We build three-axis motion simulators, mostly for driving schools and university labs that order from our catalogue. We want our own set of three identical servo linear actuators to heave, pitch and roll the platform, about 300 sets a year. Each one needs 150 mm of stroke, 250 mm/s and 2.5 kN of continuous push, with short peaks to 7.2 kN. Our cabinet drives 220 V, 750 W, 3000 rpm servo motors through a 4-way power plug and a 15-way encoder plug. The platform's links take most of the sway, but allow for 200 N sideways at the top end anywhere in the stroke.

The back end swings in two 204 bearing blocks: 20 mm bore, inner rings 31 mm wide, 82 mm clear between them. The top end goes in a clevis with a 20 mm bolt and a 25 mm gap, and has to tilt 12 degrees either way. Retracted, I have 560 mm at most between those two pivots. Keep the body inside 185 mm deep, leads aside, and under 12 kg so that one person can fit it. If the power goes with someone aboard, the platform must sink gently to the bottom so they can get off. It must not drop, and it must not hang in the air. You can ask things of the cabinet for this.

It lives indoors with ordinary floor dust. I want 500 km of travel at rated push before an overhaul, with greasing and routine adjustment done on the platform. We're a machining and welding shop with no casting or forging tools, and one fitter puts these together with hand tools.

The designer's answer:

**What the platform asks of one cylinder**

The motor gives 750 W at 3000 rpm, which is 2.39 N m, and three times that at its peak. Rated push at full speed takes 2,500 N × 0.25 m/s = 625 W, so at most 17% may be lost on the way. The load cases are 2.5 kN continuous, 7.2 kN peak in compression, and 200 N sideways at the eye with the rod fully out.

**Turning motor torque into push**

250 mm/s at 50 turns a second fixes a lead of 5 mm at 1:1. A ball screw at 85% gives 2π × 0.85 × 2.39 / 0.005 = 2,550 N. A trapezoidal screw at about 35% would give 1,050 N, and a ball screw of 10 mm lead 1,280 N, so both lose. Travel of 500 km is 100 million turns, which needs a dynamic rating of 2.5 × 100^(1/3) = 11.6 kN. The 20 x 5 screw is rated at 15.2 kN.

**Keeping the pivots within 560 mm**

With the motor in line behind the screw, the distance from pin to eye comes to about 645 mm: 150.5 mm of motor and 35 mm of shaft replace 49 mm of belt housing. So the motor lies beside the barrel, and both stand on one 13 mm plate with a belt behind it. That gives 508.5 mm retracted.

The axes are 82.5 mm apart. This suits a 63-tooth belt of 5 mm pitch on two 30-tooth pulleys, and leaves 5.5 mm between the motor and the 74 mm collar of the bearing seat. A 61-tooth belt would leave 0.5 mm, less than the motor's 2 mm of tensioning travel.

**Belt tension that can be set from outside**

At the pitch radius of 23.9 mm the belt pulls 100 N, and 300 N at peak. The motor slides in an oblong register. Its four screws enter two steel bars, which lie in pockets at the back of the plate and slide with it. The fitter draws the motor away with 400 N (the model's notes still say 300) and tightens the screws from the front, which can be done again later with the cover on, but only with the platform down, since a slack belt frees the screw.

**Taking the thrust back to the pin**

Push runs from the eye through rod, piston, nut and screw into a back-to-back pair of 7302 B bearings. From there it goes through the ring nut, the C45 seat and the plate into the belt cover. The cover is structural: a 160 x 80 x 3 hollow section with a 12 mm rear plate welded on.

A bolted trunnion plate carries the 20 mm pin. With the blocks 82 mm apart, each ring's middle lies 17 mm outside the plate's edge. At full stroke the side load adds 200 N × 658 mm / 113 mm = 1.2 kN to one block's half of the peak push. The pin then sees 4,800 N × 17 mm / 785 mm³ = 104 MPa, against S355's yield of 345 MPa. Fatigue at the ends of its welds has still to be worked out. The pin is 146 mm long, so it fills both rings.

**Guiding the rod without letting it turn**

The rod is a 40 mm steel tube that runs in a dry bush in the front cap. An acetal band on the piston is its second support. At full stroke these are 66 mm apart and the eye is 298 mm beyond the bush, so 200 N at the eye becomes 200 × 364 / 66 = 1.1 kN on the bush. That is 2.3 MPa over 40 x 12 mm.

Between its joints the barrel is thinnest at its thread relief, 70 mm outside and 66.4 mm inside. There the stress is 200 N × 548 mm / 6,410 mm³ = 17 MPa.

The nut's torque would twist the eye against its clevis. A bronze key in the piston, running in a groove along the barrel, takes it instead. At peak it carries 7.17 N m / 31 mm = 230 N.

**End stops and loss of power**

Rubber buffers stand 2 mm beyond each end of the stroke. I estimate that an overrun at rated speed and load presses the rear one 6 mm of its 9, and the front one 4 mm of its 7.

A holding brake would leave the rider in the air, so there is none. The cabinet must short the motor's three phases whenever its supply is cut, through two normally closed relays in parallel, either of which is enough (the model's notes name only one). The motor then brakes as a generator, and the load sinks at an estimated 10 mm/s. The drive also homes on the rear buffer, under a torque limit.

**Making 900 of each without casting tools**

Plates are milled or laser cut, and round pieces are turned from bar or tube. Each seat and its locating face come from one chucking where they must run true. The barrel, plate and piston are aluminium. In steel the barrel alone would add 1.4 kg (1,021 mm² × 273 mm, 2.2 kg against 0.75). The barrel is broached for the key and hard anodised, and the rod is ground and hard chromed. Rear-plate holes are made after welding, so distortion can't shift them. A rubber shop presses the two buffers in simple two-plate moulds.

Motor, screw, bearings, pulleys, belt, bush, seals and rod end are bought. The rod end has a 20 mm bore, a ball 25 mm wide and 14 degrees of tilt.

**Dust, air and grease**

A wiper cleans the rod, O-rings close both barrel joints, and a lip seal closes the bearings on the belt side. The barrel breathes through a filter plug. With that plug out and the rod at full stroke, a pointed nozzle meets a nipple in the piston, from which a drilled way leads to the ball nut. This is due every 100 km. With no holding brake, steel props must carry the raised platform meanwhile, on screw feet that set it to full stroke, or the nozzle misses the nipple. Between them they carry up to 3 × 2.5 = 7.5 kN. Their length and the places where they stand have to be worked out from the platform's drawing.

**Leads**

Two 7 mm leads leave the motor's cable block and end in the cabinet's 4-way and 15-way plugs. The motor's seat on the plate is left bare of paint, so that the housing is earthed through it.

**Fitting order and service**

1. Bearings, ring nut, lip seal and rear buffer go into the seat.
2. Piston, tip guide, rod and adapter are built onto the screw, which then passes through the bearings and is locked.
3. The seat is screwed to the plate. Barrel, cap and rod end follow.
4. Pulleys, belt and motor go on and the belt is tensioned.
5. The cover closes the back, and the trunnion goes over it.

The eye is squared to its clevis by the shim pack under it. On a 1.5 mm pitch, each 0.05 mm turns it 12 degrees.

**Check against the brief**

- Stroke 150 mm: met, with 2 mm spare at each end.
- Speed 250 mm/s: met at 3000 rpm.
- Push 2.5 kN: to be tested. It is 2.55 kN at 85% efficiency but 2.40 kN at 80%. Below 83% it needs a stronger motor, if the cabinet can drive one.
- Peak 7.2 kN: to be tested. The motor just gives it at 80%, 7.21 kN, but the belt is the weak spot: 300 N of shaft tension would put 150 N in each run, so at peak the slack run would just reach zero and a tooth might jump. The motor is therefore drawn away with 400 N, which leaves 200 − 150 = 50 N there, if its maker allows that on the shaft.
- Side load 200 N: met for yield, which is 240 MPa for 6061-T6 and 305 for C45. Besides the 17 MPa in the barrel, the piston's neck sees 24 MPa, the rod about 34 and the adapter's stud at most 57 with the peak push added. Tightening adds about 60. Fatigue in the threads isn't shown and must be calculated.
- Pivot distance 560 mm: met, 508.5 mm.
- Depth 185 mm: met, 167.5 mm from the plate's foot to the cable block, or 169.5 with the motor drawn fully out.
- Blocks: met. The body is 80 mm wide in the 82 mm gap.
- Clevis: bolt and gap are met. The 12 degrees of tilt are missed between plain flat cheeks, which touch the eye's head at about 9 degrees. The cheeks must bear on the ball with bosses up to 30 mm across, be milled back 2 mm around them, and end within 22 mm below the bolt's axis to clear the shank. Whether the platform's cheeks can lose those 2 mm has to be worked out from their thickness.
- Mass under 12 kg: estimated at 10.5 kg from the pieces' volumes and listed weights (the model's spec still says 29.4 kg for three), to be weighed.
- Gentle sinking: missed so far. It depends on the cabinet's relays, the power lead and the belt, and with a single relay that failed the load would fall. That is why there are two in parallel. The cabinet must test each alone before each ride, since a sound one hides a dead one. If the belt tears, or the power lead parts while the supply is cut, the load still falls, and nothing in the cylinder catches it. So the need isn't met until the screw has a centrifugal brake that a spring couples in whenever the supply is cut or the drive faults. One that was always coupled would have to let the full 250 mm/s pass, which isn't gentle. Whether a light load overcomes friction, or hangs, has yet to be worked out.
- Life 500 km: the screw reaches (15.2 / 2.5)³ × 5 km = 1,120 km. Bearings, belt, guide key, dry bush and band are to be tested.
- Service on the platform: met for belt tension, but missed for greasing until there are props to carry the raised platform. A new belt means taking the cylinder off, because the trunnion plate covers four of the cover's screws. That stays open: if the buyer counts it as routine work, the back end must be redrawn so that those screws can be reached, as the plate leaves no room beside or below it.
- Indoor dust: sealed as described, to be tested.
- One fitter with hand tools: to be tried on the first set, press fits above all.

**Props, clevis and brake still to come**

The props, the milled clevis and the screw's brake are not in the model that follows. All three hold up its release, and so does the motor maker's word on 400 N at the shaft.

design.py (build123d, millimetres) builds the pieces and their assembly, and ends with product, the parts list, where each made piece names the folder of its shop programs. Its other words: bodies: what moves as one, the first standing still; joins: how the copies of a body hold; joints: a tree, each at 0 in the pose drawn; flexible: thin and springy; stops: copies that meet at the end of a range; couples: gears, screws, belts and cables; cables: drawn only; order: each copy with the way it comes from, and how far; show: about six seconds of the product at work; stands: false if it is held, hung or bolted down; mounted: what a wall, door or bench holds; slack: loose by nature, but captive; part_of: the larger machine; carries: the load of its use; yearly: how many are made in a year; spec: the ratings, loads, sizes and flows of such a product; drives: what moves each axis; tools: tool points with their payload; unit: two parts of one bought reducer or screw; tolerances: datums, sizes and fits that matter, by piece. Part 1 of 2:

FILE: design.py
"""Three fold-back servo cylinders for a motion simulator: 750 W, 2.5 kN, 150 mm stroke, 250 mm/s.

One cylinder's own frame: Z along the rod from the motor plate's front face, Y from the screw towards the motor, X across.
"""

import math

from build123d import *


# Ratings
STROKE, THRUST, PEAK_THRUST, SPEED = 150, 2500, 7200, 250
OVERTRAVEL = 2  # from each end of the stroke to its buffer
SIDE_LOAD = 200  # most at the eye; the platform's own links take its sway and yaw
CENTRES = 82.5  # screw to motor
AXIS_HEIGHT = 37.5
CLEARANCE = {5: 5.5, 6: 6.6, 10: 11}  # hole for each screw size
COUNTERBORE = 11  # for M6 heads
FINE = 1.5  # pitch of all large threads
RELIEF = 3  # width of their reliefs
LEAD_IN, EDGE_BREAK = 0.5, 0.3
THREAD_CHAMFER = 1.1
PILOT_PLAY = 0.05  # of the lands that centre a threaded joint
SPRING_WASHER_T, ROD_SET_SCREW_L, HUB_SET_SCREW_L, PULLEY_SET_SCREW_L = 2.5, 4, 5, 10

# Motor plate
WIDTH, PLATE_T, PLATE_TOP, PLATE_CHAMFER = 80, 13, 123.5, 3
REGISTER_DEPTH, TENSION_TRAVEL, MOTOR_SLOT_W, PULLEY_PASSAGE = 3.5, 2, 6, 52  # the motor slides each way in its register and slots to tension the belt
NUT_BAR_W, NUT_BAR_T, BAR_POCKET_W, BAR_POCKET_DEPTH = 9, 5, 9.6, 5.5  # the motor's screws go into two bars that slide with it
PILOT_H, PILOT_PADS, COVER_PLAY = 1.5, (66, 10.5, 40), 0.3  # two pads enter the cover: the lower's height, the upper's height and width
SEAT_SCREW_CIRCLE = 64
COVER_SCREWS = [(side * x, y) for x, y in ((32.5, -10), (32.5, 10), (10, 114.5)) for side in (-1, 1)]
PLATE_MID = (PLATE_TOP - AXIS_HEIGHT) / 2
PILOT_Z = -PLATE_T - PILOT_H

# Belt cover, a length of hollow section 160 x 80 x 3 to EN 10219, and the rear plate that is welded to it
COVER_H, COVER_DEPTH, COVER_CORNER = 160, 37, 7
COVER_WALL, MOUTH_WALL, MOUTH_DEPTH = 3, 2.6, 2
REAR_PLATE_T, REAR_PLATE_CORNER, REAR_PLATE_EDGE, SEAM = 12, 4.5, 1, 0.5
LIGHTENING_D, LIGHTENING_Y, LIGHTENING_DEPTH, COVER_SCREW_SINK = 64, 75, 8, 7.5
DOWEL_D, DOWEL_L, DOWEL_HOLE_DEPTH = 5, 12, 7
COVER_BACK = -PLATE_T - COVER_DEPTH - REAR_PLATE_T

# Trunnion
TRUNNION_W, TRUNNION_H, TRUNNION_T, TRUNNION_CHAMFER = 79, 72, 16, 3
PIN_D, PIN_L, PIN_SINK, PIN_CHAMFER = 20, 146, 7.5, 0.7  # for two 204 bearing blocks of the platform
TRUNNION_BOLTS = [(x, y) for x in (-29, 29) for y in (-26, 26)]
TRUNNION_DOWELS = [(0, -26), (0, 26)]
PIN_Z = COVER_BACK - TRUNNION_T + PIN_SINK - PIN_D / 2

# Barrel, and the joint at each of its ends
BARREL_D, BARREL_L = 70, 273
BORE, BARREL_THREAD, MOUTH_D, MOUTH_L, JOINT_L = 60, 66, 66.2, 7.5, 15
LAND_D, LAND_L, GLAND_D, GLAND_W = MOUTH_D - PILOT_PLAY, 4, 63.8, 2.3  # pilot and groove for an O-ring 63 x 1.5
BARREL_RELIEF_D = BARREL_THREAD + 0.4  # it runs out into the bore at 45 degrees
O_RING_BORE, O_RING_CORD = 63, 1.5
KEYWAY_W, KEYWAY_R = 8, 31.9
VENT_THREAD, VENT_FROM_END, BREATHER_D, BREATHER_H = 5, 37, 7, 2
BREATHER_L, BREATHER_BORE = 3, 3
VENT_Z = BARREL_L - VENT_FROM_END

# Bearing seat and what it holds
COLLAR_D, COLLAR_L = 74, 15
SPIGOT_D, SPIGOT_L, SPIGOT_PLAY = 52, 12, 0.03
BEARING_BORE, BEARING_D, BEARING_W, BEARING_BALL, BEARING_BALLS = 15, 42, 13, 7.9, 9  # 7302 B
SHOULDER_Z, ABUTMENT_D, SEAT_PASSAGE = 23, 36, 22.6  # the passage is a gap seal round the front sleeve
SEAT_TAP_DEPTH, SEAT_DRILL_DEPTH = 12, 13.6
RING_THREAD, RING_L, RING_NOSE_D, RING_NOSE_L, RING_PASSAGE = 45, 9, 41.5, 2, 26
RING_PIN_D, RING_PIN_CIRCLE, RING_PIN_DEPTH = 3, 37.5, 4  # for a pin spanner
SLEEVE_D, SLEEVE_BORE, SLEEVE_L = 22, 15.02, 9.5  # one each side of the bearings, whose inner rings need an abutment of 20.6
LIP_SEAL_D, LIP_SEAL_W, LIP_SEAL_SEAT, LIP_SEAL_GRIP = 32, 7, 7.3, 0.3
BUFFER_SINK, BUFFER_GRIP, BUFFER_ROUND = 3, 0.8, 0.6  # both buffers are 90 Shore A
REAR_BUFFER_D, REAR_BUFFER_BORE, REAR_BUFFER_L = 48, 28, 18
SEAT_FRONT = COLLAR_L + JOINT_L
BEARING_BACK = SHOULDER_Z - 2 * BEARING_W

# Ball screw 20 x 5 and its nut, type SFI 2005, whose screws lie sunk in its flange
SCREW_D, LEAD, SCREW_THREAD_L = 20, 5, 252
LOCK_THREAD_L, SCREW_SOCKET = 10, (5, 6)  # a key in the socket (across, deep) holds the screw against its lock nut
PULLEY_SEAT_D = 12  # the drive end of a BK15 journal, over which the lock nut passes
TIP_D, TIP_L, CLIP_GROOVE_D, CLIP_GROOVE_W = 15, 13, 14.3, 1.1
NUT_D, NUT_L, NUT_FLANGE_D, NUT_FLANGE_T, NUT_FLATS, NUT_CIRCLE, NUT_COUNTERBORE, NUT_SCREW_SINK = 34, 51, 57, 11, 40, 45, 9.5, 5.5
NUT_ANGLES = (-30, 0, 30, 150, 180, 210)
GREASE_WAY_D, GREASE_CIRCLE, GREASE_ANGLE = 4, 42, 50  # the grease hole in the flange's seating face
LOCK_NUT_FLATS, LOCK_NUT_D, LOCK_NUT_W = 22, 28, 8  # RN15, M15 x 1
TIP_GUIDE_D, TIP_GUIDE_BORE, TIP_GUIDE_L, AIR_HOLE_D, AIR_HOLE_CIRCLE, AIR_HOLES = 29.6, 15.1, 7.9, 2.5, 24, 4
TIP_WASHER_D, TIP_WASHER_T, CLIP_T = 21, 1, 1
THREAD_Z = SHOULDER_Z + SLEEVE_L
TIP_Z = THREAD_Z + SCREW_THREAD_L
CLIP_Z = TIP_Z + 9
LOCK_NUT_Z = BEARING_BACK - SLEEVE_L - LOCK_NUT_W
JOURNAL_END = LOCK_NUT_Z - 0.5  # the pulley stops on this step, clear of the lock nut
NUT_Z = SEAT_FRONT - BUFFER_SINK + REAR_BUFFER_L + OVERTRAVEL  # at zero stroke

# The lock nut's set screw with brass tip
LOCK_D = 4  # thread, major diameter
LOCK_L = 6  # length with the tip
LOCK_PITCH = 0.7  # thread pitch, coarse
LOCK_KEY = 2  # hexagon socket, across flats
LOCK_SOCKET = 2.5  # socket depth
LOCK_TIP = 1.9  # tip diameter
LOCK_OUT = 0.9  # how far the tip stands out
LOCK_IN = 1  # how deep the tip sits in the screw

# Belt drive, HTD 5M, 1 : 1
BELT_PITCH, BELT_W, BELT_BACK, BELT_LAND = 5, 20, 1.17, 0.57
BELT_TOOTH = ((0.58, 1.94), (1.07, 1.61), (1.44, 0.97), (1.8, 0))  # half a tooth: along the belt, depth
TEETH, PULLEY_D, PULLEY_FACE, PULLEY_FLANGE_D, PULLEY_FLANGE_T = 30, 46.6, 22, 51, 1.5
GROOVE_DEPTH, GROOVE_MOUTH, GROOVE_FLOOR, GROOVE_ROUND = 2.16, 3.25, 3.05, 1.48
HUB_D, HUB_L, HUB_SCREW_Z, SET_SCREW_TURN = 34, 16.5, 8, 120  # each pulley has a set screw on its key, and a second further round
SCREW_KEY, MOTOR_KEY = (4, 20, 2.5, 1.8), (6, 25, 3.5, 2.8)  # DIN 6885 A: width, length, depth in the shaft, in the hub
PULLEY_L = PULLEY_FACE + 2 * PULLEY_FLANGE_T
BELT_Z = JOURNAL_END - PULLEY_L / 2
MOTOR_KEY_Z = -20

# Piston
PISTON_D, PISTON_L, PISTON_BORE, NUT_SEAT_L, BAND_SEAT_L = 59, 48, 22, 41, 12
NOSE_L, NOSE_PILOT_L = 18, 3  # the rod screws onto this nose
PISTON_TAP_DEPTH, PISTON_DRILL_DEPTH = 12, 14.5
BYPASS_D, BYPASS_CIRCLE, PISTON_VENT_D, PISTON_VENT_Z = 5, 45.6, 3, 44.5  # air passes the piston, and leaves the rod's bore
GUIDE_BAND_D, GUIDE_BAND_BORE, GUIDE_BAND_L, GUIDE_BAND_SLIT, BAND_PLAY = 59.92, 54, 11.8, 2, 0.02  # the band springs onto its seat, and grows into its slit when warm
KEY_L, KEY_H, KEY_PLAY, KEY_PRESS, KEY_FLOOR, KEY_Z = 24, 6, 0.1, 0.05, 25.7, 26  # round-ended, so that it finds the keyway
NIPPLE_D, NIPPLE_L, NIPPLE_SINK, NIPPLE_PRESS, NIPPLE_HOLE_DEPTH = 6, 6, 0.3, 0.03, 7.5
PISTON_Z = NUT_Z + NUT_FLANGE_T
NIPPLE_Z = COLLAR_L + VENT_Z - STROKE - PISTON_Z  # under the breather at full stroke
BAND_SEAT_D = GUIDE_BAND_BORE - BAND_PLAY

# Rod and its adapter
ROD_D, ROD_L, ROD_CHAMFER = 40, 244, 1.5
ROD_PLAY, ROD_BORE = 0.06, 30  # as ground: its chrome brings it to f7
ROD_FLATS, FLAT_L, FLAT_W, FLAT_CORNER, SET_SCREW_D, SET_SCREW_FROM_END = 38, 12, 13, 4, 4, 7
ROD_THREAD, ROD_MOUTH_D, NECK_D = 32, 32.1, 29.8  # at both ends
PISTON_SOCKET, ADAPTER_SOCKET = (5, 19), (11, 27)  # depths of the plain mouth and of the thread
ADAPTER_HEAD_D, ADAPTER_HEAD_L, ADAPTER_L, ADAPTER_NECK_END, STUD_L, STUD_NECK_D = 35, 3, 26, 12, 30, 17.8  # the head lies flush in the rod's end
STUD_SOCKET, STUD_SOCKET_DEPTH, STUD_DRILL_D, STUD_DRILL_DEPTH = 10, 12, 10.1, 15  # a key here tightens adapter and rod
SHIM_D, SHIM_T = 28, 1  # DIN 988
STUD_LAND_L = 0.5  # lower than the thinnest pack of shims, so that the rod end seats on the pack
ROD_Z = PISTON_Z + PISTON_L
ROD_TIP = ROD_Z + ROD_L
ROD_SCREW_Z = ROD_TIP - SET_SCREW_FROM_END

# Front cap
CAP_FLANGE_T = 7.5
CAP_L, CAP_PILOT_D, CAP_PASSAGE = 17, 59.8, 40.6
BUSH_D, BUSH_L, BUSH_JOINT = 44, 12, 0.4  # wrapped bush with diameters to ISO 3547, which runs dry
WIPER_D, WIPER_H, WIPER_GROOVE_W, WIPER_LIP, LIP_SQUEEZE = 48, 5, 6, 2, 0.4
CAP_PIN_D, CAP_PIN_CIRCLE, CAP_PIN_DEPTH = 5, 59, 4  # for a pin spanner, which tightens cap and barrel together
FRONT_BUFFER_D, FRONT_BUFFER_BORE, FRONT_BUFFER_L = 56, 44, 16
CAP_Z = COLLAR_L + BARREL_L

# Female rod end, ISO 12240-4 series K, size 20
EYE_BORE, EYE_D, EYE_W, EYE_REACH, EYE_TILT = 20, 50, 18, 77, 14
BALL_D, BALL_W = 34.9, 25
SHANK_D, SHANK_L, EYE_COLLAR_D, EYE_COLLAR_L, EYE_FLATS, EYE_THREAD_L = 27.5, 44, 34, 10, 30, 33
FLASH_LAND = 0.4  # ground off the shank along the forging's parting line
EYE_Z = ROD_TIP + SHIM_T + EYE_REACH

# Servo motor, frame 80, about its own axis from the flange's face
MOTOR_W, MOTOR_CORNER, MOTOR_FLANGE_T = 80, 7, 8.5
MOTOR_SPIGOT_D, MOTOR_SPIGOT_L, MOTOR_CIRCLE, MOTOR_HOLE, SHAFT_D, SHAFT_L = 70, 3, 90, 6.5, 19, 35
FRAME_W, FRAME_END, SHIELD_END, LID_FLANGE_END, MOTOR_END = 79, 102.5, 110, 115.5, 150.5
SCALLOP_R = 5.6
RIB_GROOVES = ((16.5, 2, 2), (20.5, 2, 2), (23.8, 1, 0.8))  # off centre, width, depth
SIDE_GROOVES = (-10, -5, 0, 5, 10)
TIE_SCREW, LID_SCREW = (-21.5, 36), (22, 32.5)
LID_D, PAD_W, PAD_TOP = 72, 36, 36
BLOCK_W, BLOCK_FROM, BLOCK_TO, BLOCK_TOP, BLOCK_SHOULDER, BLOCK_RIDGE_W, BLOCK_CHAMFER = 34, 120, 150, 47.5, 44, 16, 7
BLOCK_SCREWS = [(x, z) for x in (-13.4, 13.4) for z in (128.5, 140.5)]
LEAD_D, LEAD_X, LEAD_Y = 7, 4.3, 42.5
STATOR_D, STATOR_BORE, STATOR_FROM, STATOR_TO, SLOTS, END_TURN, ROTOR_D = 70, 41, 30, 84, 12, 8, 40
FRONT_BEARING, REAR_BEARING = (20, 47, 14, 4), (15, 35, 11, 97)  # bore, outside, width, place
ENCODER_D, ENCODER_DISC_Z, ENCODER_BOARD_Z, ENCODER_SHAFT_D = 44, 119, 123, 9
CORE_WAY = (0, 28)  # where the cores pass the rear shield

CYLINDERS = (
    dict(at=(-168, 141), way=1, out=16.5, barrel=180, rod=-6, eye=28),
    dict(at=(197, 0), way=-1, out=9, barrel=215, rod=41, eye=-20),
    dict(at=(-178, -123), way=1, out=0, barrel=-35, rod=-20, eye=21),
)
# Their looped leads, from the cable block to the plug, with the plug's heading; and the tie round each bundle
POWER_LEADS = (
    ([(-9, 128, 106), (-23, 130, 94), (-39, 128, 86), (-54, 115, 84), (-59, 78, 78), (-53, 21, 69), (-53, 5, 51), (-53, 8, 25), (-55, 29, 15), (-56, 53, 31),
      (-54, 65, 56), (-45, 60, 85), (-46, 74, 113), (-42, 99, 127), (-45, 120, 120), (-57, 126, 106), (-69, 114, 89), (-60, 59, 61), (-64, 41, 39), (-64, 16, 20)], (-0.2, -0.7, -0.7)),
    ([(9, 127, 108), (26, 131, 97), (45, 124, 85), (51, 86, 65), (56, 63, 44), (71, 44, 29), (70, 4, 25), (67, 56, 55), (60, 83, 71), (57, 120, 95),
      (47, 140, 111), (30, 141, 117), (18, 138, 109), (18, 136, 95), (31, 138, 85), (45, 136, 82), (57, 124, 80), (63, 88, 65), (70, 50, 43), (74, 30, 30)], (0.3, -0.5, -0.8)),
    ([(-1, 128, 108), (9, 130, 91), (27, 130, 74), (45, 117, 62), (49, 109, 53), (46, 103, 37), (45, 89, 19), (49, 63, 26), (53, 99, 57), (56, 103, 64),
      (70, 107, 83), (79, 100, 103), (73, 89, 111), (62, 83, 106), (52, 88, 90), (49, 93, 69), (55, 82, 55), (64, 54, 56), (73, 20, 72)], (0.2, -0.9, 0.4)),
)
ENCODER_LEADS = (
    ([(1, 128, 105), (-9, 129, 90), (-28, 132, 81), (-45, 125, 77), (-56, 105, 75), (-54, 58, 69), (-42, 18, 51), (-52, 15, 29), (-63, 37, 20),
      (-63, 62, 41), (-66, 67, 59), (-69, 77, 89), (-69, 72, 115), (-56, 49, 127), (-43, 34, 113), (-40, 37, 90), (-56, 45, 68), (-67, 34, 59), (-68, 6, 60)], (-0.1, -1, 0.25)),
    ([(-1, 127, 109), (13, 128, 96), (32, 130, 84), (48, 124, 76), (57, 90, 62), (61, 55, 45), (56, 18, 18), (43, 4, 33),
      (53, 82, 69), (52, 86, 92), (51, 91, 117), (43, 80, 132), (41, 57, 123), (48, 50, 90), (47, 38, 67), (53, 20, 51), (57, 3, 42)], (0, -1, -0.2)),
    ([(8, 128, 107), (17, 130, 94), (34, 131, 80), (50, 122, 66), (56, 110, 53), (52, 108, 36), (45, 99, 17), (52, 71, 15), (59, 104, 55), (61, 112, 65),
      (71, 127, 81), (79, 126, 98), (79, 114, 106), (71, 101, 103), (61, 99, 89), (51, 105, 72), (47, 103, 55), (46, 73, 39), (48, 36, 35), (50, 4, 35)], (0, -1, 0)),
)
TIES = (((-60, 65, 58), (0.2, 0.5, 0.9)), ((57, 86, 66), (-0.2, 0.7, 0.7)), ((53, 105, 54), (0, 0.4, 0.9)))
TIE_D, TIE_WIRE = 21, 1.6
PLUG_PITCH, PLUG_ENTRY, CORE_D, STRIPPED = 4.14, 6, 1.8, 4  # the power lead's sheath ends short of its plug

LOW = (Align.CENTER, Align.CENTER, Align.MIN)
HIGH = (Align.CENTER, Align.CENTER, Align.MAX)


def polar(circle, angles):
    return [(circle / 2 * math.cos(math.radians(a)), circle / 2 * math.sin(math.radians(a))) for a in angles]


def level(points, z):
    return [(x, y, z) for x, y in points]


SEAT_SCREWS = polar(SEAT_SCREW_CIRCLE, range(45, 360, 90))
NUT_SCREWS = polar(NUT_CIRCLE, [a - GREASE_ANGLE for a in NUT_ANGLES])  # on the piston, whose key and grease way lie towards +X
BYPASSES = polar(BYPASS_CIRCLE, (90 - GREASE_ANGLE, 270 - GREASE_ANGLE))  # beside the flats of the nut's flange
FLANGE_HOLES = polar(MOTOR_CIRCLE, range(45, 360, 90))
MOTOR_SCREWS = [(x, CENTRES + y) for x, y in FLANGE_HOLES]
NUT_BAR_SPAN = MOTOR_CIRCLE * math.sin(math.radians(45))
NUT_BARS = [(side * NUT_BAR_SPAN / 2, CENTRES) for side in (-1, 1)]
NUT_BAR_HOLES = [(0, side * NUT_BAR_SPAN / 2) for side in (-1, 1)]


def section(*corners):
    """Half section of a round piece, from corners given as (diameter, z)."""
    with BuildSketch(Plane.XZ, mode=Mode.PRIVATE) as half:
        Polygon(*[(d / 2, z) for d, z in corners], align=None)
    return half.sketch


def ring(outside, bore, z0, z1):
    return section((bore, z0), (outside, z0), (outside, z1), (bore, z1))


def rims(part, d, *heights):
    """The circular edges of diameter d at these heights."""
    return [e for e in part.edges().filter_by(GeomType.CIRCLE) if abs(2 * e.radius - d) < 0.001 and any(abs(e.arc_center.Z - z) < 0.001 and abs(e.center().Z - z) < 0.001 for z in heights)]


# Housing


def plate_outline():
    with BuildSketch(mode=Mode.PRIVATE) as outline:
        with Locations((0, PLATE_MID)):
            Rectangle(WIDTH, PLATE_TOP + AXIS_HEIGHT)
        chamfer(outline.vertices(), PLATE_CHAMFER)
    return outline.sketch


def slot(at, run, width):
    """Round-ended, along Y."""
    with BuildSketch(mode=Mode.PRIVATE) as outline:
        with Locations(at):
            SlotCenterToCenter(run, width, rotation=90)
    return outline.sketch


def motor_register():
    return slot((0, CENTRES), 2 * TENSION_TRAVEL, MOTOR_SPIGOT_D + 0.1)


def pulley_passage():
    """The motor goes on at the slack end of its travel."""
    return slot((0, CENTRES - TENSION_TRAVEL / 2), TENSION_TRAVEL, PULLEY_PASSAGE)


def bar_pockets():
    return [slot(at, NUT_BAR_SPAN + 2 * TENSION_TRAVEL, BAR_POCKET_W) for at in NUT_BARS]


def pilot_pads():
    inset, (lower_h, upper_h, upper_w) = MOUTH_WALL + COVER_PLAY / 2, PILOT_PADS
    pads = []
    for side, width, height in ((-1, WIDTH - 2 * inset, lower_h), (1, upper_w, upper_h)):
        with BuildSketch(mode=Mode.PRIVATE) as pad:
            with Locations((0, PLATE_MID + side * (COVER_H / 2 - inset - height / 2))):
                RectangleRounded(width, height, COVER_CORNER - inset)
        pads.append(pad.sketch)
    return pads


def make_motor_plate():
    down, up = (0, 0, -1), (0, 0, 1)
    with BuildPart() as plate:
        extrude(plate_outline(), amount=PLATE_T, dir=down)
        for pad in pilot_pads():
            extrude(Pos(Z=-PLATE_T) * pad, amount=PILOT_H, dir=down)
        chamfer(plate.faces().group_by(Axis.Z)[0].edges(), LEAD_IN)
        extrude(motor_register(), amount=REGISTER_DEPTH, dir=down, mode=Mode.SUBTRACT)
        chamfer(plate.faces().sort_by(Axis.Z)[-1].inner_wires()[0].edges(), LEAD_IN)
        Hole(SPIGOT_D / 2)
        chamfer(rims(plate, SPIGOT_D, 0), LEAD_IN)
        for opening in (pulley_passage(), *[slot(at, 2 * TENSION_TRAVEL, MOTOR_SLOT_W) for at in MOTOR_SCREWS]):
            extrude(opening, amount=PLATE_T, dir=down, mode=Mode.SUBTRACT)
        for pocket in bar_pockets():
            extrude(Pos(Z=-PLATE_T) * pocket, amount=BAR_POCKET_DEPTH, dir=up, mode=Mode.SUBTRACT)
        with Locations(*COVER_SCREWS):
            Hole(6 / 2)  # M6
        with Locations(*SEAT_SCREWS):
            Hole(CLEARANCE[6] / 2)
    return plate.part


def make_nut_bar():
    with BuildPart() as bar:
        extrude(slot((0, 0), NUT_BAR_SPAN, NUT_BAR_W), amount=NUT_BAR_T)
        with Locations(*NUT_BAR_HOLES):
            Hole(5 / 2)  # M5
    return bar.part


def cover_outline(corner, inset=0):
    with BuildSketch(mode=Mode.PRIVATE) as outline:
        with Locations((0, PLATE_MID)):
            RectangleRounded(WIDTH - 2 * inset, COVER_H - 2 * inset, corner - inset)
    return outline.sketch


def make_belt_cover():
    """Its rim lies on z = 0."""
    down = (0, 0, -1)
    with BuildPart() as cover:
        extrude(cover_outline(COVER_CORNER), amount=COVER_DEPTH, dir=down)
        extrude(cover_outline(COVER_CORNER, COVER_WALL), amount=COVER_DEPTH, dir=down, mode=Mode.SUBTRACT)
        extrude(cover_outline(COVER_CORNER, MOUTH_WALL), amount=MOUTH_DEPTH, dir=down, mode=Mode.SUBTRACT)
    return cover.part


def make_rear_plate():
    """Its rear face lies on z = 0, the cover on top."""
    with BuildPart() as plate:
        extrude(cover_outline(REAR_PLATE_CORNER), amount=REAR_PLATE_T)
        chamfer(plate.faces().sort_by(Axis.Z)[0].edges(), REAR_PLATE_EDGE)
        chamfer(plate.faces().sort_by(Axis.Z)[-1].edges(), SEAM)
        with Locations((0, LIGHTENING_Y, REAR_PLATE_T)):
            Hole(LIGHTENING_D / 2, LIGHTENING_DEPTH)
        with Locations(*[Location(at, (180, 0, 0)) for at in level(COVER_SCREWS, 0)]):
            CounterBoreHole(CLEARANCE[6] / 2, COUNTERBORE / 2, COVER_SCREW_SINK)
        with Locations(*TRUNNION_BOLTS):
            Hole(10 / 2)  # M10
        with Locations(*TRUNNION_DOWELS):
            Cylinder(DOWEL_D / 2 - 0.005, DOWEL_HOLE_DEPTH, align=LOW, mode=Mode.SUBTRACT)
    return plate.part


def trunnion_outline():
    with BuildSketch(mode=Mode.PRIVATE) as outline:
        Rectangle(TRUNNION_W, TRUNNION_H)
        chamfer(outline.vertices(), TRUNNION_CHAMFER)
    return outline.sketch


def make_trunnion_plate():
    """Its face towards the cover lies on z = 0, the pin's groove on top."""
    with BuildPart() as plate:
        extrude(trunnion_outline(), amount=TRUNNION_T)
        with Locations((0, 0, TRUNNION_T - PIN_SINK + PIN_D / 2)):
            Cylinder(PIN_D / 2, PIN_L, rotation=(0, 90, 0), mode=Mode.SUBTRACT)
        with Locations(*TRUNNION_BOLTS):
            Hole(CLEARANCE[10] / 2)
        with Locations(*TRUNNION_DOWELS):
            Cylinder(DOWEL_D / 2 + 0.01, DOWEL_HOLE_DEPTH, align=LOW, mode=Mode.SUBTRACT)
    return plate.part


def make_trunnion_pin():
    with BuildPart() as pin:
        Cylinder(PIN_D / 2, PIN_L)
        chamfer(pin.edges().filter_by(GeomType.CIRCLE), PIN_CHAMFER)
    return pin.part


# Fixed bearing


def make_bearing_seat():
    gland, thread_end = COLLAR_L + LAND_L, BEARING_BACK - RING_NOSE_L
    with BuildPart() as seat:
        revolve(section((BEARING_D, -SPIGOT_L), (SPIGOT_D - SPIGOT_PLAY, -SPIGOT_L), (SPIGOT_D - SPIGOT_PLAY, 0), (COLLAR_D, 0), (COLLAR_D, COLLAR_L), (LAND_D, COLLAR_L), (LAND_D, gland + GLAND_W / 2),
                        (BARREL_THREAD, gland + GLAND_W / 2), (BARREL_THREAD, SEAT_FRONT), (REAR_BUFFER_D, SEAT_FRONT), (REAR_BUFFER_D, SEAT_FRONT - BUFFER_SINK), (SEAT_PASSAGE, SEAT_FRONT - BUFFER_SINK),
                        (SEAT_PASSAGE, SHOULDER_Z + 1), (ABUTMENT_D, SHOULDER_Z + 1), (ABUTMENT_D, SHOULDER_Z), (BEARING_D, SHOULDER_Z)), Axis.Z)
        revolve(ring(COLLAR_D, GLAND_D, gland, gland + GLAND_W), Axis.Z, mode=Mode.SUBTRACT)
        revolve(section((0, -SPIGOT_L), (RING_THREAD, -SPIGOT_L), (RING_THREAD, thread_end), (RING_THREAD + 0.4, thread_end), (RING_THREAD + 0.4, thread_end + RELIEF), (0, thread_end + RELIEF)), Axis.Z, mode=Mode.SUBTRACT)
        chamfer(rims(seat, BARREL_THREAD, SEAT_FRONT), THREAD_CHAMFER)
        chamfer(rims(seat, SPIGOT_D - SPIGOT_PLAY, -SPIGOT_L) + rims(seat, COLLAR_D, 0, COLLAR_L) + rims(seat, BEARING_D, thread_end + RELIEF) + rims(seat, REAR_BUFFER_D, SEAT_FRONT), LEAD_IN)
        with Locations(*SEAT_SCREWS):
            Cylinder(6 / 2, SEAT_TAP_DEPTH, align=LOW, mode=Mode.SUBTRACT)  # M6
            Cylinder(5 / 2, SEAT_DRILL_DEPTH, align=LOW, mode=Mode.SUBTRACT)
    return seat.part


def make_ring_nut():
    """Its nose, on top, clamps the bearings' outer rings."""
    with BuildPart() as nut:
        revolve(section((LIP_SEAL_D, 0), (RING_THREAD, 0), (RING_THREAD, RING_L - RING_NOSE_L), (RING_NOSE_D, RING_L - RING_NOSE_L), (RING_NOSE_D, RING_L), (ABUTMENT_D, RING_L), (ABUTMENT_D, RING_L - 0.5),
                        (RING_PASSAGE, RING_L - 0.5), (RING_PASSAGE, LIP_SEAL_SEAT), (LIP_SEAL_D, LIP_SEAL_SEAT)), Axis.Z)
        chamfer(rims(nut, RING_THREAD, 0, RING_L - RING_NOSE_L), THREAD_CHAMFER)
        chamfer(rims(nut, LIP_SEAL_D, 0), LEAD_IN)
        with PolarLocations(RING_PIN_CIRCLE / 2, 2):
            Cylinder(RING_PIN_D / 2, RING_PIN_DEPTH, align=LOW, mode=Mode.SUBTRACT)
    return nut.part


def make_seal_sleeve():
    with BuildPart() as sleeve:
        revolve(ring(SLEEVE_D, SLEEVE_BORE, 0, SLEEVE_L), Axis.Z)
        chamfer(rims(sleeve, SLEEVE_D, 0, SLEEVE_L), LEAD_IN)
        chamfer(rims(sleeve, SLEEVE_BORE, 0, SLEEVE_L), EDGE_BREAK)
    return sleeve.part


def make_rear_buffer():
    with BuildPart() as buffer:
        revolve(ring(REAR_BUFFER_D + BUFFER_GRIP, REAR_BUFFER_BORE, 0, REAR_BUFFER_L), Axis.Z)
        fillet(buffer.edges().filter_by(GeomType.CIRCLE), BUFFER_ROUND)
    return buffer.part


def make_front_buffer():
    with BuildPart() as buffer:
        revolve(ring(FRONT_BUFFER_D + BUFFER_GRIP, FRONT_BUFFER_BORE, 0, FRONT_BUFFER_L), Axis.Z)
        fillet(buffer.edges().filter_by(GeomType.CIRCLE), BUFFER_ROUND)
    return buffer.part


# Barrel and cap


def make_barrel():
    """The breather opens into the keyway, towards +X."""
    run_out = JOINT_L + RELIEF + (BARREL_RELIEF_D - BORE) / 2
    joint = [(0, 0), (MOUTH_D + 0.8, 0), (MOUTH_D, 1.1), (MOUTH_D, MOUTH_L), (BARREL_THREAD, MOUTH_L), (BARREL_THREAD, JOINT_L), (BARREL_RELIEF_D, JOINT_L), (BARREL_RELIEF_D, JOINT_L + RELIEF), (BORE, run_out), (0, run_out)]
    with BuildPart() as barrel:
        revolve(ring(BARREL_D, BORE, 0, BARREL_L), Axis.Z)
        revolve(section(*joint), Axis.Z, mode=Mode.SUBTRACT)
        revolve(section(*[(d, BARREL_L - z) for d, z in joint]), Axis.Z, mode=Mode.SUBTRACT)
        Box(KEYWAY_R, KEYWAY_W, BARREL_L, align=(Align.MIN, Align.CENTER, Align.MIN), mode=Mode.SUBTRACT)
        with Locations(Location((0, 0, VENT_Z), (0, 90, 0))):
            Cylinder(VENT_THREAD / 2, BARREL_D, align=LOW, mode=Mode.SUBTRACT)  # M5
    return barrel.part


def make_front_cap():
    """Its flange seats on the barrel at z = 0."""
    floor, wiper = BUFFER_SINK - CAP_L, CAP_FLANGE_T - WIPER_LIP
    with BuildPart() as cap:
        revolve(section((FRONT_BUFFER_D, -CAP_L), (CAP_PILOT_D, -CAP_L), (CAP_PILOT_D, -JOINT_L), (BARREL_THREAD, -JOINT_L), (BARREL_THREAD, -LAND_L - GLAND_W / 2), (LAND_D, -LAND_L - GLAND_W / 2), (LAND_D, 0), (BARREL_D, 0),
                        (BARREL_D, CAP_FLANGE_T), (CAP_PASSAGE, CAP_FLANGE_T), (CAP_PASSAGE, floor + BUSH_L), (BUSH_D, floor + BUSH_L), (BUSH_D, floor), (FRONT_BUFFER_D, floor)), Axis.Z)
        revolve(ring(BARREL_D, GLAND_D, -LAND_L - GLAND_W, -LAND_L), Axis.Z, mode=Mode.SUBTRACT)
        revolve(ring(WIPER_D, ROD_D, wiper - WIPER_GROOVE_W, wiper), Axis.Z, mode=Mode.SUBTRACT)
        chamfer(rims(cap, BARREL_THREAD, -JOINT_L), THREAD_CHAMFER)
        chamfer(rims(cap, CAP_PILOT_D, -CAP_L) + rims(cap, BARREL_D, CAP_FLANGE_T) + rims(cap, BUSH_D, floor) + rims(cap, CAP_PASSAGE, CAP_FLANGE_T), LEAD_IN)
        with Locations((0, 0, CAP_FLANGE_T)):
            with PolarLocations(CAP_PIN_CIRCLE / 2, 2):
                Hole(CAP_PIN_D / 2, CAP_PIN_DEPTH)
    return cap.part


# Piston and rod


def key_outline(under=0):
    """The guide key seen from its back, its length along X."""
    with BuildSketch(mode=Mode.PRIVATE) as outline:
        SlotOverall(KEY_L - under, KEYWAY_W - KEY_PLAY - under)
    return outline.sketch


def key_seat():
    return Plane((KEY_FLOOR, 0, KEY_Z), x_dir=(0, 0, 1), z_dir=(1, 0, 0)) * key_outline(KEY_PRESS)


def make_piston():
    """The ball nut's flange seats on z = 0, the rod on the shoulder round the nose."""
    pilot, neck, tip = ROD_MOUTH_D - PILOT_PLAY, PISTON_L + NOSE_PILOT_L, PISTON_L + NOSE_L
    with BuildPart() as piston:
        revolve(section((NUT_D, 0), (BAND_SEAT_D, 0), (BAND_SEAT_D, BAND_SEAT_L), (PISTON_D, BAND_SEAT_L), (PISTON_D, PISTON_L), (pilot, PISTON_L), (pilot, neck), (NECK_D, neck), (NECK_D, neck + RELIEF),
                        (ROD_THREAD, neck + RELIEF), (ROD_THREAD, tip), (PISTON_BORE, tip), (PISTON_BORE, NUT_SEAT_L), (NUT_D, NUT_SEAT_L)), Axis.Z)
        chamfer(rims(piston, NUT_D, 0) + rims(piston, BAND_SEAT_D, 0) + rims(piston, PISTON_D, PISTON_L) + rims(piston, PISTON_BORE, tip), LEAD_IN)
        chamfer(rims(piston, ROD_THREAD, tip), THREAD_CHAMFER)
        with Locations(*NUT_SCREWS):
            Cylinder(5 / 2, PISTON_TAP_DEPTH, align=LOW, mode=Mode.SUBTRACT)  # M5
            Cylinder(4.2 / 2, PISTON_DRILL_DEPTH, align=LOW, mode=Mode.SUBTRACT)
        with Locations(*BYPASSES):
            Hole(BYPASS_D / 2)
        extrude(key_seat(), amount=KEY_H, mode=Mode.SUBTRACT)
        with Locations((GREASE_CIRCLE / 2, 0)):  # grease way from the nipple to the nut
            Cylinder(GREASE_WAY_D / 2, NIPPLE_Z, align=LOW, mode=Mode.SUBTRACT)
        with Locations(Location((PISTON_D / 2, 0, NIPPLE_Z), (0, 90, 0))):
            Hole(NIPPLE_D / 2, NIPPLE_HOLE_DEPTH)
        with Locations(Location((0, 0, PISTON_VENT_Z), (0, -90, 0))):
            Cylinder(PISTON_VENT_D / 2, PISTON_D, align=LOW, mode=Mode.SUBTRACT)
    return piston.part


def make_guide_band():
    with BuildPart() as band:
        revolve(ring(GUIDE_BAND_D, GUIDE_BAND_BORE, 0, GUIDE_BAND_L), Axis.Z)
        chamfer(rims(band, GUIDE_BAND_D, 0, GUIDE_BAND_L), LEAD_IN)
        chamfer(rims(band, GUIDE_BAND_BORE, 0, GUIDE_BAND_L), EDGE_BREAK)
        with Locations((-GUIDE_BAND_D / 2, 0, 0)):
            Box(10, GUIDE_BAND_SLIT, GUIDE_BAND_L, align=LOW, mode=Mode.SUBTRACT)
    return band.part


def make_guide_key():
    with BuildPart() as key:
        extrude(key_outline(), amount=KEY_H)
        chamfer(key.edges().filter_by(Plane.XY), EDGE_BREAK)
    return key.part


def make_tip_guide():
    with BuildPart() as guide:
        revolve(ring(TIP_GUIDE_D, TIP_GUIDE_BORE, 0, TIP_GUIDE_L), Axis.Z)
        chamfer(rims(guide, TIP_GUIDE_D, 0, TIP_GUIDE_L), LEAD_IN)
        with PolarLocations(AIR_HOLE_CIRCLE / 2, AIR_HOLES):
            Hole(AIR_HOLE_D / 2)
    return guide.part


def rod_socket(mouth, tapped):
    """The corners of a threaded end of the rod, as (diameter, depth)."""
    return [(0, 0), (ROD_MOUTH_D, 0), (ROD_MOUTH_D, mouth), (ROD_THREAD, mouth), (ROD_THREAD, tapped), (ROD_THREAD + 0.4, tapped), (ROD_THREAD + 0.4, tapped + RELIEF), (0, tapped + RELIEF)]


def make_rod():
    outside = ROD_D - ROD_PLAY
    with BuildPart() as rod:
        revolve(ring(outside, ROD_BORE, 0, ROD_L), Axis.Z)
        revolve(section(*rod_socket(*PISTON_SOCKET)), Axis.Z, mode=Mode.SUBTRACT)
        revolve(section(*[(d, ROD_L - depth) for d, depth in rod_socket(*ADAPTER_SOCKET)]), Axis.Z, mode=Mode.SUBTRACT)
        with Locations((0, 0, ROD_L)):
            Hole(ADAPTER_HEAD_D / 2, ADAPTER_HEAD_L)
        chamfer(rims(rod, outside, ROD_L), ROD_CHAMFER)
        chamfer(rims(rod, ROD_MOUTH_D, 0) + rims(rod, outside, 0), LEAD_IN)
        chamfer(rims(rod, ADAPTER_HEAD_D, ROD_L), EDGE_BREAK)
        for side in (-1, 1):
            with BuildSketch(Plane((0, side * ROD_FLATS / 2, ROD_L), x_dir=(1, 0, 0), z_dir=(0, side, 0))):
                RectangleRounded(FLAT_W, 2 * FLAT_L, FLAT_CORNER)
            extrude(amount=ROD_D - ROD_FLATS, mode=Mode.SUBTRACT)
        with Locations(Location((0, 0, ROD_L - SET_SCREW_FROM_END), (-90, 0, 0))):
            Cylinder(SET_SCREW_D / 2, ROD_D, align=LOW, mode=Mode.SUBTRACT)  # M4
    return rod.part


def make_rod_adapter():
    """The face of its head lies on z = 0; a land at the stud's foot centres the shim."""
    head, land = ADAPTER_HEAD_D - PILOT_PLAY, EYE_BORE - PILOT_PLAY
    with BuildPart() as adapter:
        revolve(section((0, -ADAPTER_L), (ROD_THREAD, -ADAPTER_L), (ROD_THREAD, -ADAPTER_NECK_END), (NECK_D, -ADAPTER_NECK_END), (NECK_D, -ADAPTER_HEAD_L), (head, -ADAPTER_HEAD_L), (head, 0),
                        (land, 0), (land, STUD_LAND_L), (STUD_NECK_D, STUD_LAND_L), (STUD_NECK_D, STUD_LAND_L + RELIEF), (EYE_BORE, STUD_LAND_L + RELIEF), (EYE_BORE, STUD_L), (0, STUD_L)), Axis.Z)
        chamfer(rims(adapter, ROD_THREAD, -ADAPTER_L) + rims(adapter, EYE_BORE, STUD_L), THREAD_CHAMFER)
        chamfer(rims(adapter, head, -ADAPTER_HEAD_L, 0), EDGE_BREAK)
        with Locations((0, 0, STUD_L)):
            Hole(STUD_DRILL_D / 2, STUD_DRILL_DEPTH)
        extrude(key_socket(STUD_SOCKET, STUD_L), amount=-STUD_SOCKET_DEPTH, mode=Mode.SUBTRACT)
    return adapter.part


# Bought: ball screw, bearings, belt drive, seals and rod end


def keyseat(shaft, key, z):
    """The closed keyway of a shaft, towards +X."""
    with BuildSketch(Plane((shaft / 2 - key[2], 0, z), x_dir=(0, 0, 1), z_dir=(1, 0, 0)), mode=Mode.PRIVATE) as seat:
        SlotOverall(key[1], key[0])
    return seat.sketch


def make_ball_screw():
    end, (across, deep) = JOURNAL_END - PULLEY_L, SCREW_SOCKET
    with BuildPart() as screw:
        revolve(section((0, end), (PULLEY_SEAT_D, end), (PULLEY_SEAT_D, JOURNAL_END), (BEARING_BORE, JOURNAL_END), (BEARING_BORE, THREAD_Z),
                        (SCREW_D, THREAD_Z), (SCREW_D, TIP_Z), (TIP_D, TIP_Z), (TIP_D, TIP_Z + TIP_L), (0, TIP_Z + TIP_L)), Axis.Z)
        chamfer(rims(screw, PULLEY_SEAT_D, end) + rims(screw, SCREW_D, TIP_Z) + rims(screw, TIP_D, TIP_Z + TIP_L), LEAD_IN)
        revolve(ring(SCREW_D, CLIP_GROOVE_D, CLIP_Z, CLIP_Z + CLIP_GROOVE_W), Axis.Z, mode=Mode.SUBTRACT)
        extrude(keyseat(PULLEY_SEAT_D, SCREW_KEY, BELT_Z), amount=SCREW_KEY[0], mode=Mode.SUBTRACT)
        extrude(Rot(Z=30) * key_socket(across, end), amount=deep, mode=Mode.SUBTRACT)  # a flat lies under the keyway
    return screw.part


def make_ball_nut():
    """Ordered with two grease holes in the flange's seating face, so that it goes on either way round; the piston shuts the spare one."""
    with BuildPart() as nut:
        Cylinder(NUT_FLANGE_D / 2, NUT_FLANGE_T, align=LOW)
        Box(NUT_FLANGE_D, NUT_FLATS, NUT_FLANGE_T, align=LOW, mode=Mode.INTERSECT)
        with Locations(*[Location(at, (180, 0, 0)) for at in level(polar(NUT_CIRCLE, NUT_ANGLES), 0)]):
            CounterBoreHole(CLEARANCE[5] / 2, NUT_COUNTERBORE / 2, NUT_SCREW_SINK)
        Cylinder(NUT_D / 2 - 0.01, NUT_L, align=LOW)
        chamfer(rims(nut, NUT_D - 0.02, NUT_L), 0.8)
        Hole(SCREW_D / 2)  # the ball thread, plain at its major diameter and without its balls
        with Locations(*level(polar(GREASE_CIRCLE, (GREASE_ANGLE, GREASE_ANGLE + 180)), NUT_FLANGE_T)):
            Hole(GREASE_WAY_D / 2, NUT_FLANGE_T - NUT_SCREW_SINK)
        with Locations(Rot(Z=GREASE_ANGLE) * Location((0, 0, NUT_FLANGE_T - GREASE_WAY_D), (0, 90, 0))):  # on to the ball track
            Cylinder(GREASE_WAY_D / 3, GREASE_CIRCLE, mode=Mode.SUBTRACT)
        with Locations((0, 0, 0), (0, 0, NUT_L)):  # wipers
            Cylinder(SCREW_D / 2 + 4, 2, mode=Mode.SUBTRACT)
        for turn in range(4):  # ball return plugs
            with Locations(Rot(Z=90 * turn) * Location((NUT_D / 2, 0, NUT_FLANGE_T + 9 + 1.5 * LEAD * turn), (0, 90, 0))):
                Cylinder(5, 3, mode=Mode.SUBTRACT)
    return nut.part


def make_grease_nipple():
    """Its funnel, for a pointed nozzle, lies on z = 0; the valve's ball and spring are left out"""
    outside = NIPPLE_D + NIPPLE_PRESS
    with BuildPart() as nipple:
        revolve(section((4, -NIPPLE_L), (outside, -NIPPLE_L), (outside, 0), (4, 0), (2, -1), (2, -1.5), (4, -2.5)), Axis.Z)
        chamfer(rims(nipple, outside, -NIPPLE_L), LEAD_IN)
    return nipple.part


def make_rod_bush():
    with BuildPart() as bush:
        revolve(ring(BUSH_D, ROD_D, 0, BUSH_L), Axis.Z)
        chamfer(bush.edges().filter_by(GeomType.CIRCLE), LEAD_IN)
        with Locations((0, BUSH_D / 2, 0)):
            Box(BUSH_JOINT, BUSH_D, BUSH_L, align=LOW, mode=Mode.SUBTRACT)
    return bush.part


def raceway():
    with BuildSketch(Plane.XZ, mode=Mode.PRIVATE) as track:
        with Locations(((BEARING_BORE + BEARING_D) / 4, BEARING_W / 2)):
            Circle(BEARING_BALL / 2 + 0.02)
    return track.sketch


def make_bearing_inner():
    """Inner ring with its balls, the high shoulder at z = 0; the cage is left out"""
    with BuildPart() as inner:
        revolve(section((BEARING_BORE, 0), (26, 0), (26, BEARING_W / 2), (21.4, BEARING_W / 2), (21.4, BEARING_W), (BEARING_BORE, BEARING_W)), Axis.Z)
        chamfer(rims(inner, BEARING_BORE, 0, BEARING_W), LEAD_IN)
        revolve(raceway(), Axis.Z, mode=Mode.SUBTRACT)
        with Locations((0, 0, BEARING_W / 2)):
            with PolarLocations((BEARING_BORE + BEARING_D) / 4, BEARING_BALLS):
                Sphere(BEARING_BALL / 2)
    return inner.part


def make_bearing_outer():
    with BuildPart() as outer:
        revolve(section((35.8, 0), (BEARING_D, 0), (BEARING_D, BEARING_W), (32, BEARING_W), (32, BEARING_W / 2), (35.8, BEARING_W / 2)), Axis.Z)
        chamfer(rims(outer, BEARING_D, 0, BEARING_W), 0.6)
        revolve(raceway(), Axis.Z, mode=Mode.SUBTRACT)
    return outer.part


def make_lock_nut():
    """Square, with its lock screw in the corner towards +X."""
    with BuildPart() as nut:
        revolve(ring(LOCK_NUT_D, BEARING_BORE, 0, LOCK_NUT_W), Axis.Z)
        chamfer(rims(nut, LOCK_NUT_D, 0, LOCK_NUT_W), LEAD_IN)
        Box(LOCK_NUT_FLATS, LOCK_NUT_FLATS, LOCK_NUT_W, rotation=(0, 0, 45), align=LOW, mode=Mode.INTERSECT)
        with Locations(Location((0, 0, LOCK_NUT_W / 2), (0, 90, 0))):
            Cylinder(LOCK_D / 2, LOCK_NUT_D, align=LOW, mode=Mode.SUBTRACT)  # M4
    return nut.part


def pulley(bore, key, hub):
    """The belt's middle lies on z = 0, the keyway towards +X. The one with a hub has no outer flange, so that it slides into the belt as the motor goes on; the other has its set screws between its teeth."""
    with BuildSketch() as groove:
        Polygon((0.3, GROOVE_MOUTH / 2), (-GROOVE_DEPTH, GROOVE_FLOOR / 2), (-GROOVE_DEPTH, -GROOVE_FLOOR / 2), (0.3, -GROOVE_MOUTH / 2), align=None)
        fillet(groove.vertices().sort_by(Axis.X)[:2], GROOVE_ROUND)
    with BuildPart() as wheel:
        with BuildSketch(Plane.XY.offset(-PULLEY_L / 2)):
            Circle(PULLEY_D / 2)
            with PolarLocations(PULLEY_D / 2, TEETH):
                add(groove.sketch, mode=Mode.SUBTRACT)
        extrude(amount=PULLEY_L)
        with Locations((0, 0, PULLEY_FACE / 2), *([] if hub else [(0, 0, -PULLEY_L / 2)])):
            Cylinder(PULLEY_FLANGE_D / 2, PULLEY_FLANGE_T, align=LOW)
        if hub:
            with Locations((0, 0, PULLEY_L / 2)):
                Cylinder(HUB_D / 2, HUB_L, align=LOW)
        for turn in (0, SET_SCREW_TURN):
            with Locations(Rot(Z=turn) * Location((0, 0, PULLEY_L / 2 + HUB_SCREW_Z if hub else 0), (0, 90, 0))):
                Cylinder(5 / 2, PULLEY_D, align=LOW, mode=Mode.SUBTRACT)  # M5
        Hole(bore / 2)
        Box(bore / 2 + key[3], key[0], 4 * PULLEY_L, align=(Align.MIN, Align.CENTER, Align.CENTER), mode=Mode.SUBTRACT)
    return wheel.part


def make_screw_pulley():
    return pulley(PULLEY_SEAT_D, SCREW_KEY, hub=False)


def make_motor_pulley():
    return pulley(SHAFT_D, MOTOR_KEY, hub=True)


def on_belt(s, height):
    """The point s along the belt's pitch line and a height outside it."""
    pitch_r = TEETH * BELT_PITCH / (2 * math.pi)
    half_loop = CENTRES + math.pi * pitch_r
    if s >= half_loop:
        x, y = on_belt(s - half_loop, height)
        return -x, CENTRES - y
    turn = max(s - CENTRES, 0) / pitch_r
    return -(pitch_r + height) * math.cos(turn), min(s, CENTRES) + (pitch_r + height) * math.sin(turn)


def make_timing_belt():
    tooth = [(-u, depth) for u, depth in BELT_TOOTH[::-1]] + list(BELT_TOOTH)
    count = TEETH + round(2 * CENTRES / BELT_PITCH)
    with BuildPart() as belt:
        with BuildSketch():
            with Locations((0, CENTRES / 2)):
                SlotCenterToCenter(CENTRES, TEETH * BELT_PITCH / math.pi + 2 * BELT_BACK, rotation=90)
            Polygon(*[on_belt((k + 0.5) * BELT_PITCH + u, -BELT_LAND - depth) for k in range(count) for u, depth in tooth][::-1], align=None, mode=Mode.SUBTRACT)
        extrude(amount=BELT_W / 2, both=True)
    return belt.part


def parallel_key(width, length, *_):
    with BuildPart() as key:
        with BuildSketch():
            SlotOverall(length, width)
        extrude(amount=width)
        chamfer(key.edges().filter_by(Plane.XY), 0.3)
    return key.part


def make_screw_key():
    return parallel_key(*SCREW_KEY)


def make_motor_key():
    return parallel_key(*MOTOR_KEY)


def make_lip_seal():
    """Its air side lies on z = 0."""
    with BuildPart() as seal:
        revolve(section((LIP_SEAL_D - 0.7, 0), (LIP_SEAL_D + LIP_SEAL_GRIP, 0.7), (LIP_SEAL_D + LIP_SEAL_GRIP, LIP_SEAL_W - 0.7), (LIP_SEAL_D - 0.7, LIP_SEAL_W), (LIP_SEAL_D - 2.6, LIP_SEAL_W), (LIP_SEAL_D - 2.8, 2), (SLEEVE_D + 4.2, 2),
                        (SLEEVE_D + 3.6, 3), (SLEEVE_D + 5, 5), (SLEEVE_D + 4.2, 6.6), (SLEEVE_D + 3.2, 6.6), (SLEEVE_D - 2 * LIP_SQUEEZE, 5), (SLEEVE_D + 2.6, 2), (SLEEVE_D + 3, 0)), Axis.Z)
    return seal.part


def make_rod_wiper():
    """Its heel lies on z = 0, its lips point outward."""
    rod, middle = ROD_D - ROD_PLAY, (ROD_D + WIPER_D) / 2
    with BuildPart() as seal:
        revolve(section((rod + 0.6, 0), (WIPER_D - 0.5, 0), (WIPER_D - 0.3, 2), (WIPER_D + 2 * LIP_SQUEEZE, WIPER_H - 1), (WIPER_D - 0.6, WIPER_H), (middle + 1.6, WIPER_H), (middle, 2.7), (middle - 1.6, WIPER_H),
                        (rod + 0.6, WIPER_H), (rod - 2 * LIP_SQUEEZE, WIPER_H - 1), (rod + 0.4, 2)), Axis.Z)
    return seal.part


def make_o_ring():
    with BuildPart() as seal:
        Torus((GLAND_D + MOUTH_D) / 4, O_RING_CORD / 2)
    return seal.part

def make_breather():
    """The air that the rod displaces passes its bore and its porous head, which seats on z = 0."""
    with BuildPart() as plug:
        revolve(section((BREATHER_BORE, -BREATHER_L), (VENT_THREAD, -BREATHER_L), (VENT_THREAD, 0), (BREATHER_D, 0), (BREATHER_D, BREATHER_H), (0, BREATHER_H), (0, 0), (BREATHER_BORE, 0)), Axis.Z)
        chamfer(rims(plug, VENT_THREAD, -BREATHER_L) + rims(plug, BREATHER_D, BREATHER_H), LEAD_IN)
        with Locations((0, 0, BREATHER_H)):
            Box(BREATHER_D, 1, 1, align=HIGH, mode=Mode.SUBTRACT)
    return plug.part


def make_tip_washer():
    with BuildPart() as washer:
        revolve(ring(TIP_WASHER_D, TIP_D + 0.1, 0, TIP_WASHER_T), Axis.Z)
    return washer.part


def make_eye_shim():
    with BuildPart() as shim:
        revolve(ring(SHIM_D, EYE_BORE + 0.06, 0, SHIM_T), Axis.Z)
    return shim.part


def make_circlip():
    inner = CLIP_GROOVE_D / 2
    with BuildPart() as clip:
        with BuildSketch():
            with Locations((0, 0.4)):
                Circle(inner + 1.8)
            with Locations((0, -inner)):
                Rectangle(10, 7)
            Circle(inner + 3.6, mode=Mode.INTERSECT)
            Circle(inner, mode=Mode.SUBTRACT)
            with Locations((0, -inner)):
                Rectangle(3.3, 10, mode=Mode.SUBTRACT)
            with Locations((-3.3, -8.4), (3.3, -8.4)):
                Circle(0.85, mode=Mode.SUBTRACT)  # for the pliers
        extrude(amount=CLIP_T)
    return clip.part


def make_rod_end():
    """Forged eye about the ball's centre; the bore runs along X, the shank points to -Z."""
    foot, waist = -EYE_REACH, SHANK_L - EYE_REACH
    with BuildPart() as eye:
        with BuildSketch(Plane.XZ) as half:
            Circle(EYE_D / 2)
            Polygon((0, foot), (EYE_COLLAR_D / 2, foot), (EYE_COLLAR_D / 2, foot + EYE_COLLAR_L), (SHANK_D / 2, foot + EYE_COLLAR_L + 2), (SHANK_D / 2, 0), (0, 0), align=None)
            split(bisect_by=Plane.YZ)
            fillet([v for v in half.vertices() if abs(v.X - SHANK_D / 2) < 0.001 and v.Y > waist], 16)
        revolve(axis=Axis.Z)
        for side in (-1, 1):
            with BuildSketch(Plane.XZ):
                Polygon(*[(side * x, z) for x, z in ((EYE_FLATS / 2, foot), (EYE_D, foot), (EYE_D, EYE_D), (EYE_W / 2, EYE_D), (EYE_W / 2, waist + 8), (EYE_FLATS / 2, waist - 2))][::side], align=None)
            extrude(amount=EYE_D, both=True, mode=Mode.SUBTRACT)
        with Locations(*[(0, side * (SHANK_D - FLASH_LAND), foot + EYE_COLLAR_L + 2) for side in (-1, 1)]):
            Box(SHANK_D, SHANK_D, SHANK_L - EYE_COLLAR_L, align=LOW, mode=Mode.SUBTRACT)
        with Locations((-EYE_W / 2, 0, 0), (EYE_W / 2, 0, 0)):  # the race lies a little below the faces
            Cylinder(BALL_D / 2 + 1.5, 1.6, rotation=(0, 90, 0), mode=Mode.SUBTRACT)
        Sphere(BALL_D / 2 + 0.03, rotation=(0, 90, 0), mode=Mode.SUBTRACT)
        with Locations((0, 0, foot)):
            Cylinder(EYE_BORE / 2, EYE_THREAD_L, align=LOW, mode=Mode.SUBTRACT)  # M20 x 1.5
    return eye.part


def make_rod_end_ball():
    with BuildPart() as ball:
        Sphere(BALL_D / 2, rotation=(0, 90, 0))
        Box(BALL_W, BALL_D + 1, BALL_D + 1, mode=Mode.INTERSECT)
        Cylinder(EYE_BORE / 2, BALL_D, rotation=(0, 90, 0), mode=Mode.SUBTRACT)
    return ball.part


# Bought: the servo motor, part by part


def pinwheel(x, y):
    return [(x, y), (-y, x), (-x, -y), (y, -x)]


def motor_section(width, corner=3):
    """The square of the motor's body, with a scallop at each corner for the mounting screws."""
    with BuildSketch(mode=Mode.PRIVATE) as square:
        RectangleRounded(width, width, corner)
        with PolarLocations(MOTOR_CIRCLE / 2, 4, start_angle=45):
            Circle(SCALLOP_R, mode=Mode.SUBTRACT)
            Polygon((-4, 4), (-4, -4), (8, -16), (20, 0), (8, 16), align=None, mode=Mode.SUBTRACT)
    return square.sketch


def make_motor_flange():
    bore, outside, width, z = FRONT_BEARING
    with BuildPart() as flange:
        with BuildSketch():
            RectangleRounded(MOTOR_W, MOTOR_W, MOTOR_CORNER)
            with Locations(*FLANGE_HOLES):
                Circle(MOTOR_HOLE / 2, mode=Mode.SUBTRACT)
        extrude(amount=MOTOR_FLANGE_T)
        Cylinder(MOTOR_SPIGOT_D / 2, MOTOR_SPIGOT_L, align=HIGH)
        chamfer(rims(flange, MOTOR_SPIGOT_D, -MOTOR_SPIGOT_L), LEAD_IN)
        Cylinder(outside / 2 + 4, z + width, align=LOW)
        revolve(section((0, -MOTOR_SPIGOT_L), (32, -MOTOR_SPIGOT_L), (32, z), (outside, z), (outside, z + width), (0, z + width)), Axis.Z, mode=Mode.SUBTRACT)
        for turn in range(0, 360, 90):  # notches for the heads of the tie screws
            with Locations(Rot(Z=turn) * Pos(TIE_SCREW[0], TIE_SCREW[1] + 2)):
                Box(7, 11, 5, align=LOW, mode=Mode.SUBTRACT)
    return flange.part


def make_motor_frame():
    with BuildPart() as frame:
        with BuildSketch(Plane.XY.offset(MOTOR_FLANGE_T)):
            add(motor_section(FRAME_W))
            Circle(STATOR_D / 2, mode=Mode.SUBTRACT)
            for off, width, depth in RIB_GROOVES:
                with PolarLocations(FRAME_W / 2, 4):
                    with Locations((0, -off), (0, off)):
                        Rectangle(2 * depth, width, mode=Mode.SUBTRACT)
            with Locations(*[(side * FRAME_W / 2, y) for side in (-1, 1) for y in SIDE_GROOVES]):
                Rectangle(2, 1.6, mode=Mode.SUBTRACT)
        extrude(amount=FRAME_END - MOTOR_FLANGE_T)
    return frame.part


def make_motor_shield():
    bore, outside, width, z = REAR_BEARING
    with BuildPart() as shield:
        extrude(Pos(Z=FRAME_END) * motor_section(FRAME_W), amount=SHIELD_END - FRAME_END)
        chamfer(shield.faces().sort_by(Axis.Z)[-1].edges(), 0.3)
        with Locations((0, 0, z)):
            Cylinder(outside / 2 + 3, FRAME_END - z, align=LOW)
            Cylinder(outside / 2, width, align=LOW, mode=Mode.SUBTRACT)
        with Locations((0, 0, SHIELD_END)):
            Hole(bore / 2 + 4)
            with Locations(CORE_WAY):
                Hole(5.5)
    return shield.part


def make_motor_stator():
    with BuildPart() as stator:
        with BuildSketch(Plane.XY.offset(STATOR_FROM)):
            Circle(STATOR_D / 2)
            Circle(STATOR_BORE / 2, mode=Mode.SUBTRACT)
            with PolarLocations(STATOR_BORE / 2, SLOTS):
                Rectangle(4, 2, mode=Mode.SUBTRACT)
                add(winding_slot(), mode=Mode.SUBTRACT)
        extrude(amount=STATOR_TO - STATOR_FROM)
    return stator.part


def winding_slot():
    with BuildSketch(mode=Mode.PRIVATE) as outline:
        Polygon((1.5, -3), (10.5, -5.3), (10.5, 5.3), (1.5, 3), align=None)
    return outline.sketch


def make_motor_winding():
    with BuildPart() as winding:
        for z in (STATOR_FROM - END_TURN, STATOR_TO):
            revolve(ring(STATOR_D - 5, STATOR_BORE + 2, z, z + END_TURN), Axis.Z)
        fillet([e for d in (STATOR_D - 5, STATOR_BORE + 2) for e in rims(winding, d, STATOR_FROM - END_TURN, STATOR_TO + END_TURN)], 3)
        with BuildSketch(Plane.XY.offset(STATOR_FROM)):
            with PolarLocations(STATOR_BORE / 2, SLOTS):
                add(winding_slot())
        extrude(amount=STATOR_TO - STATOR_FROM)
    return winding.part
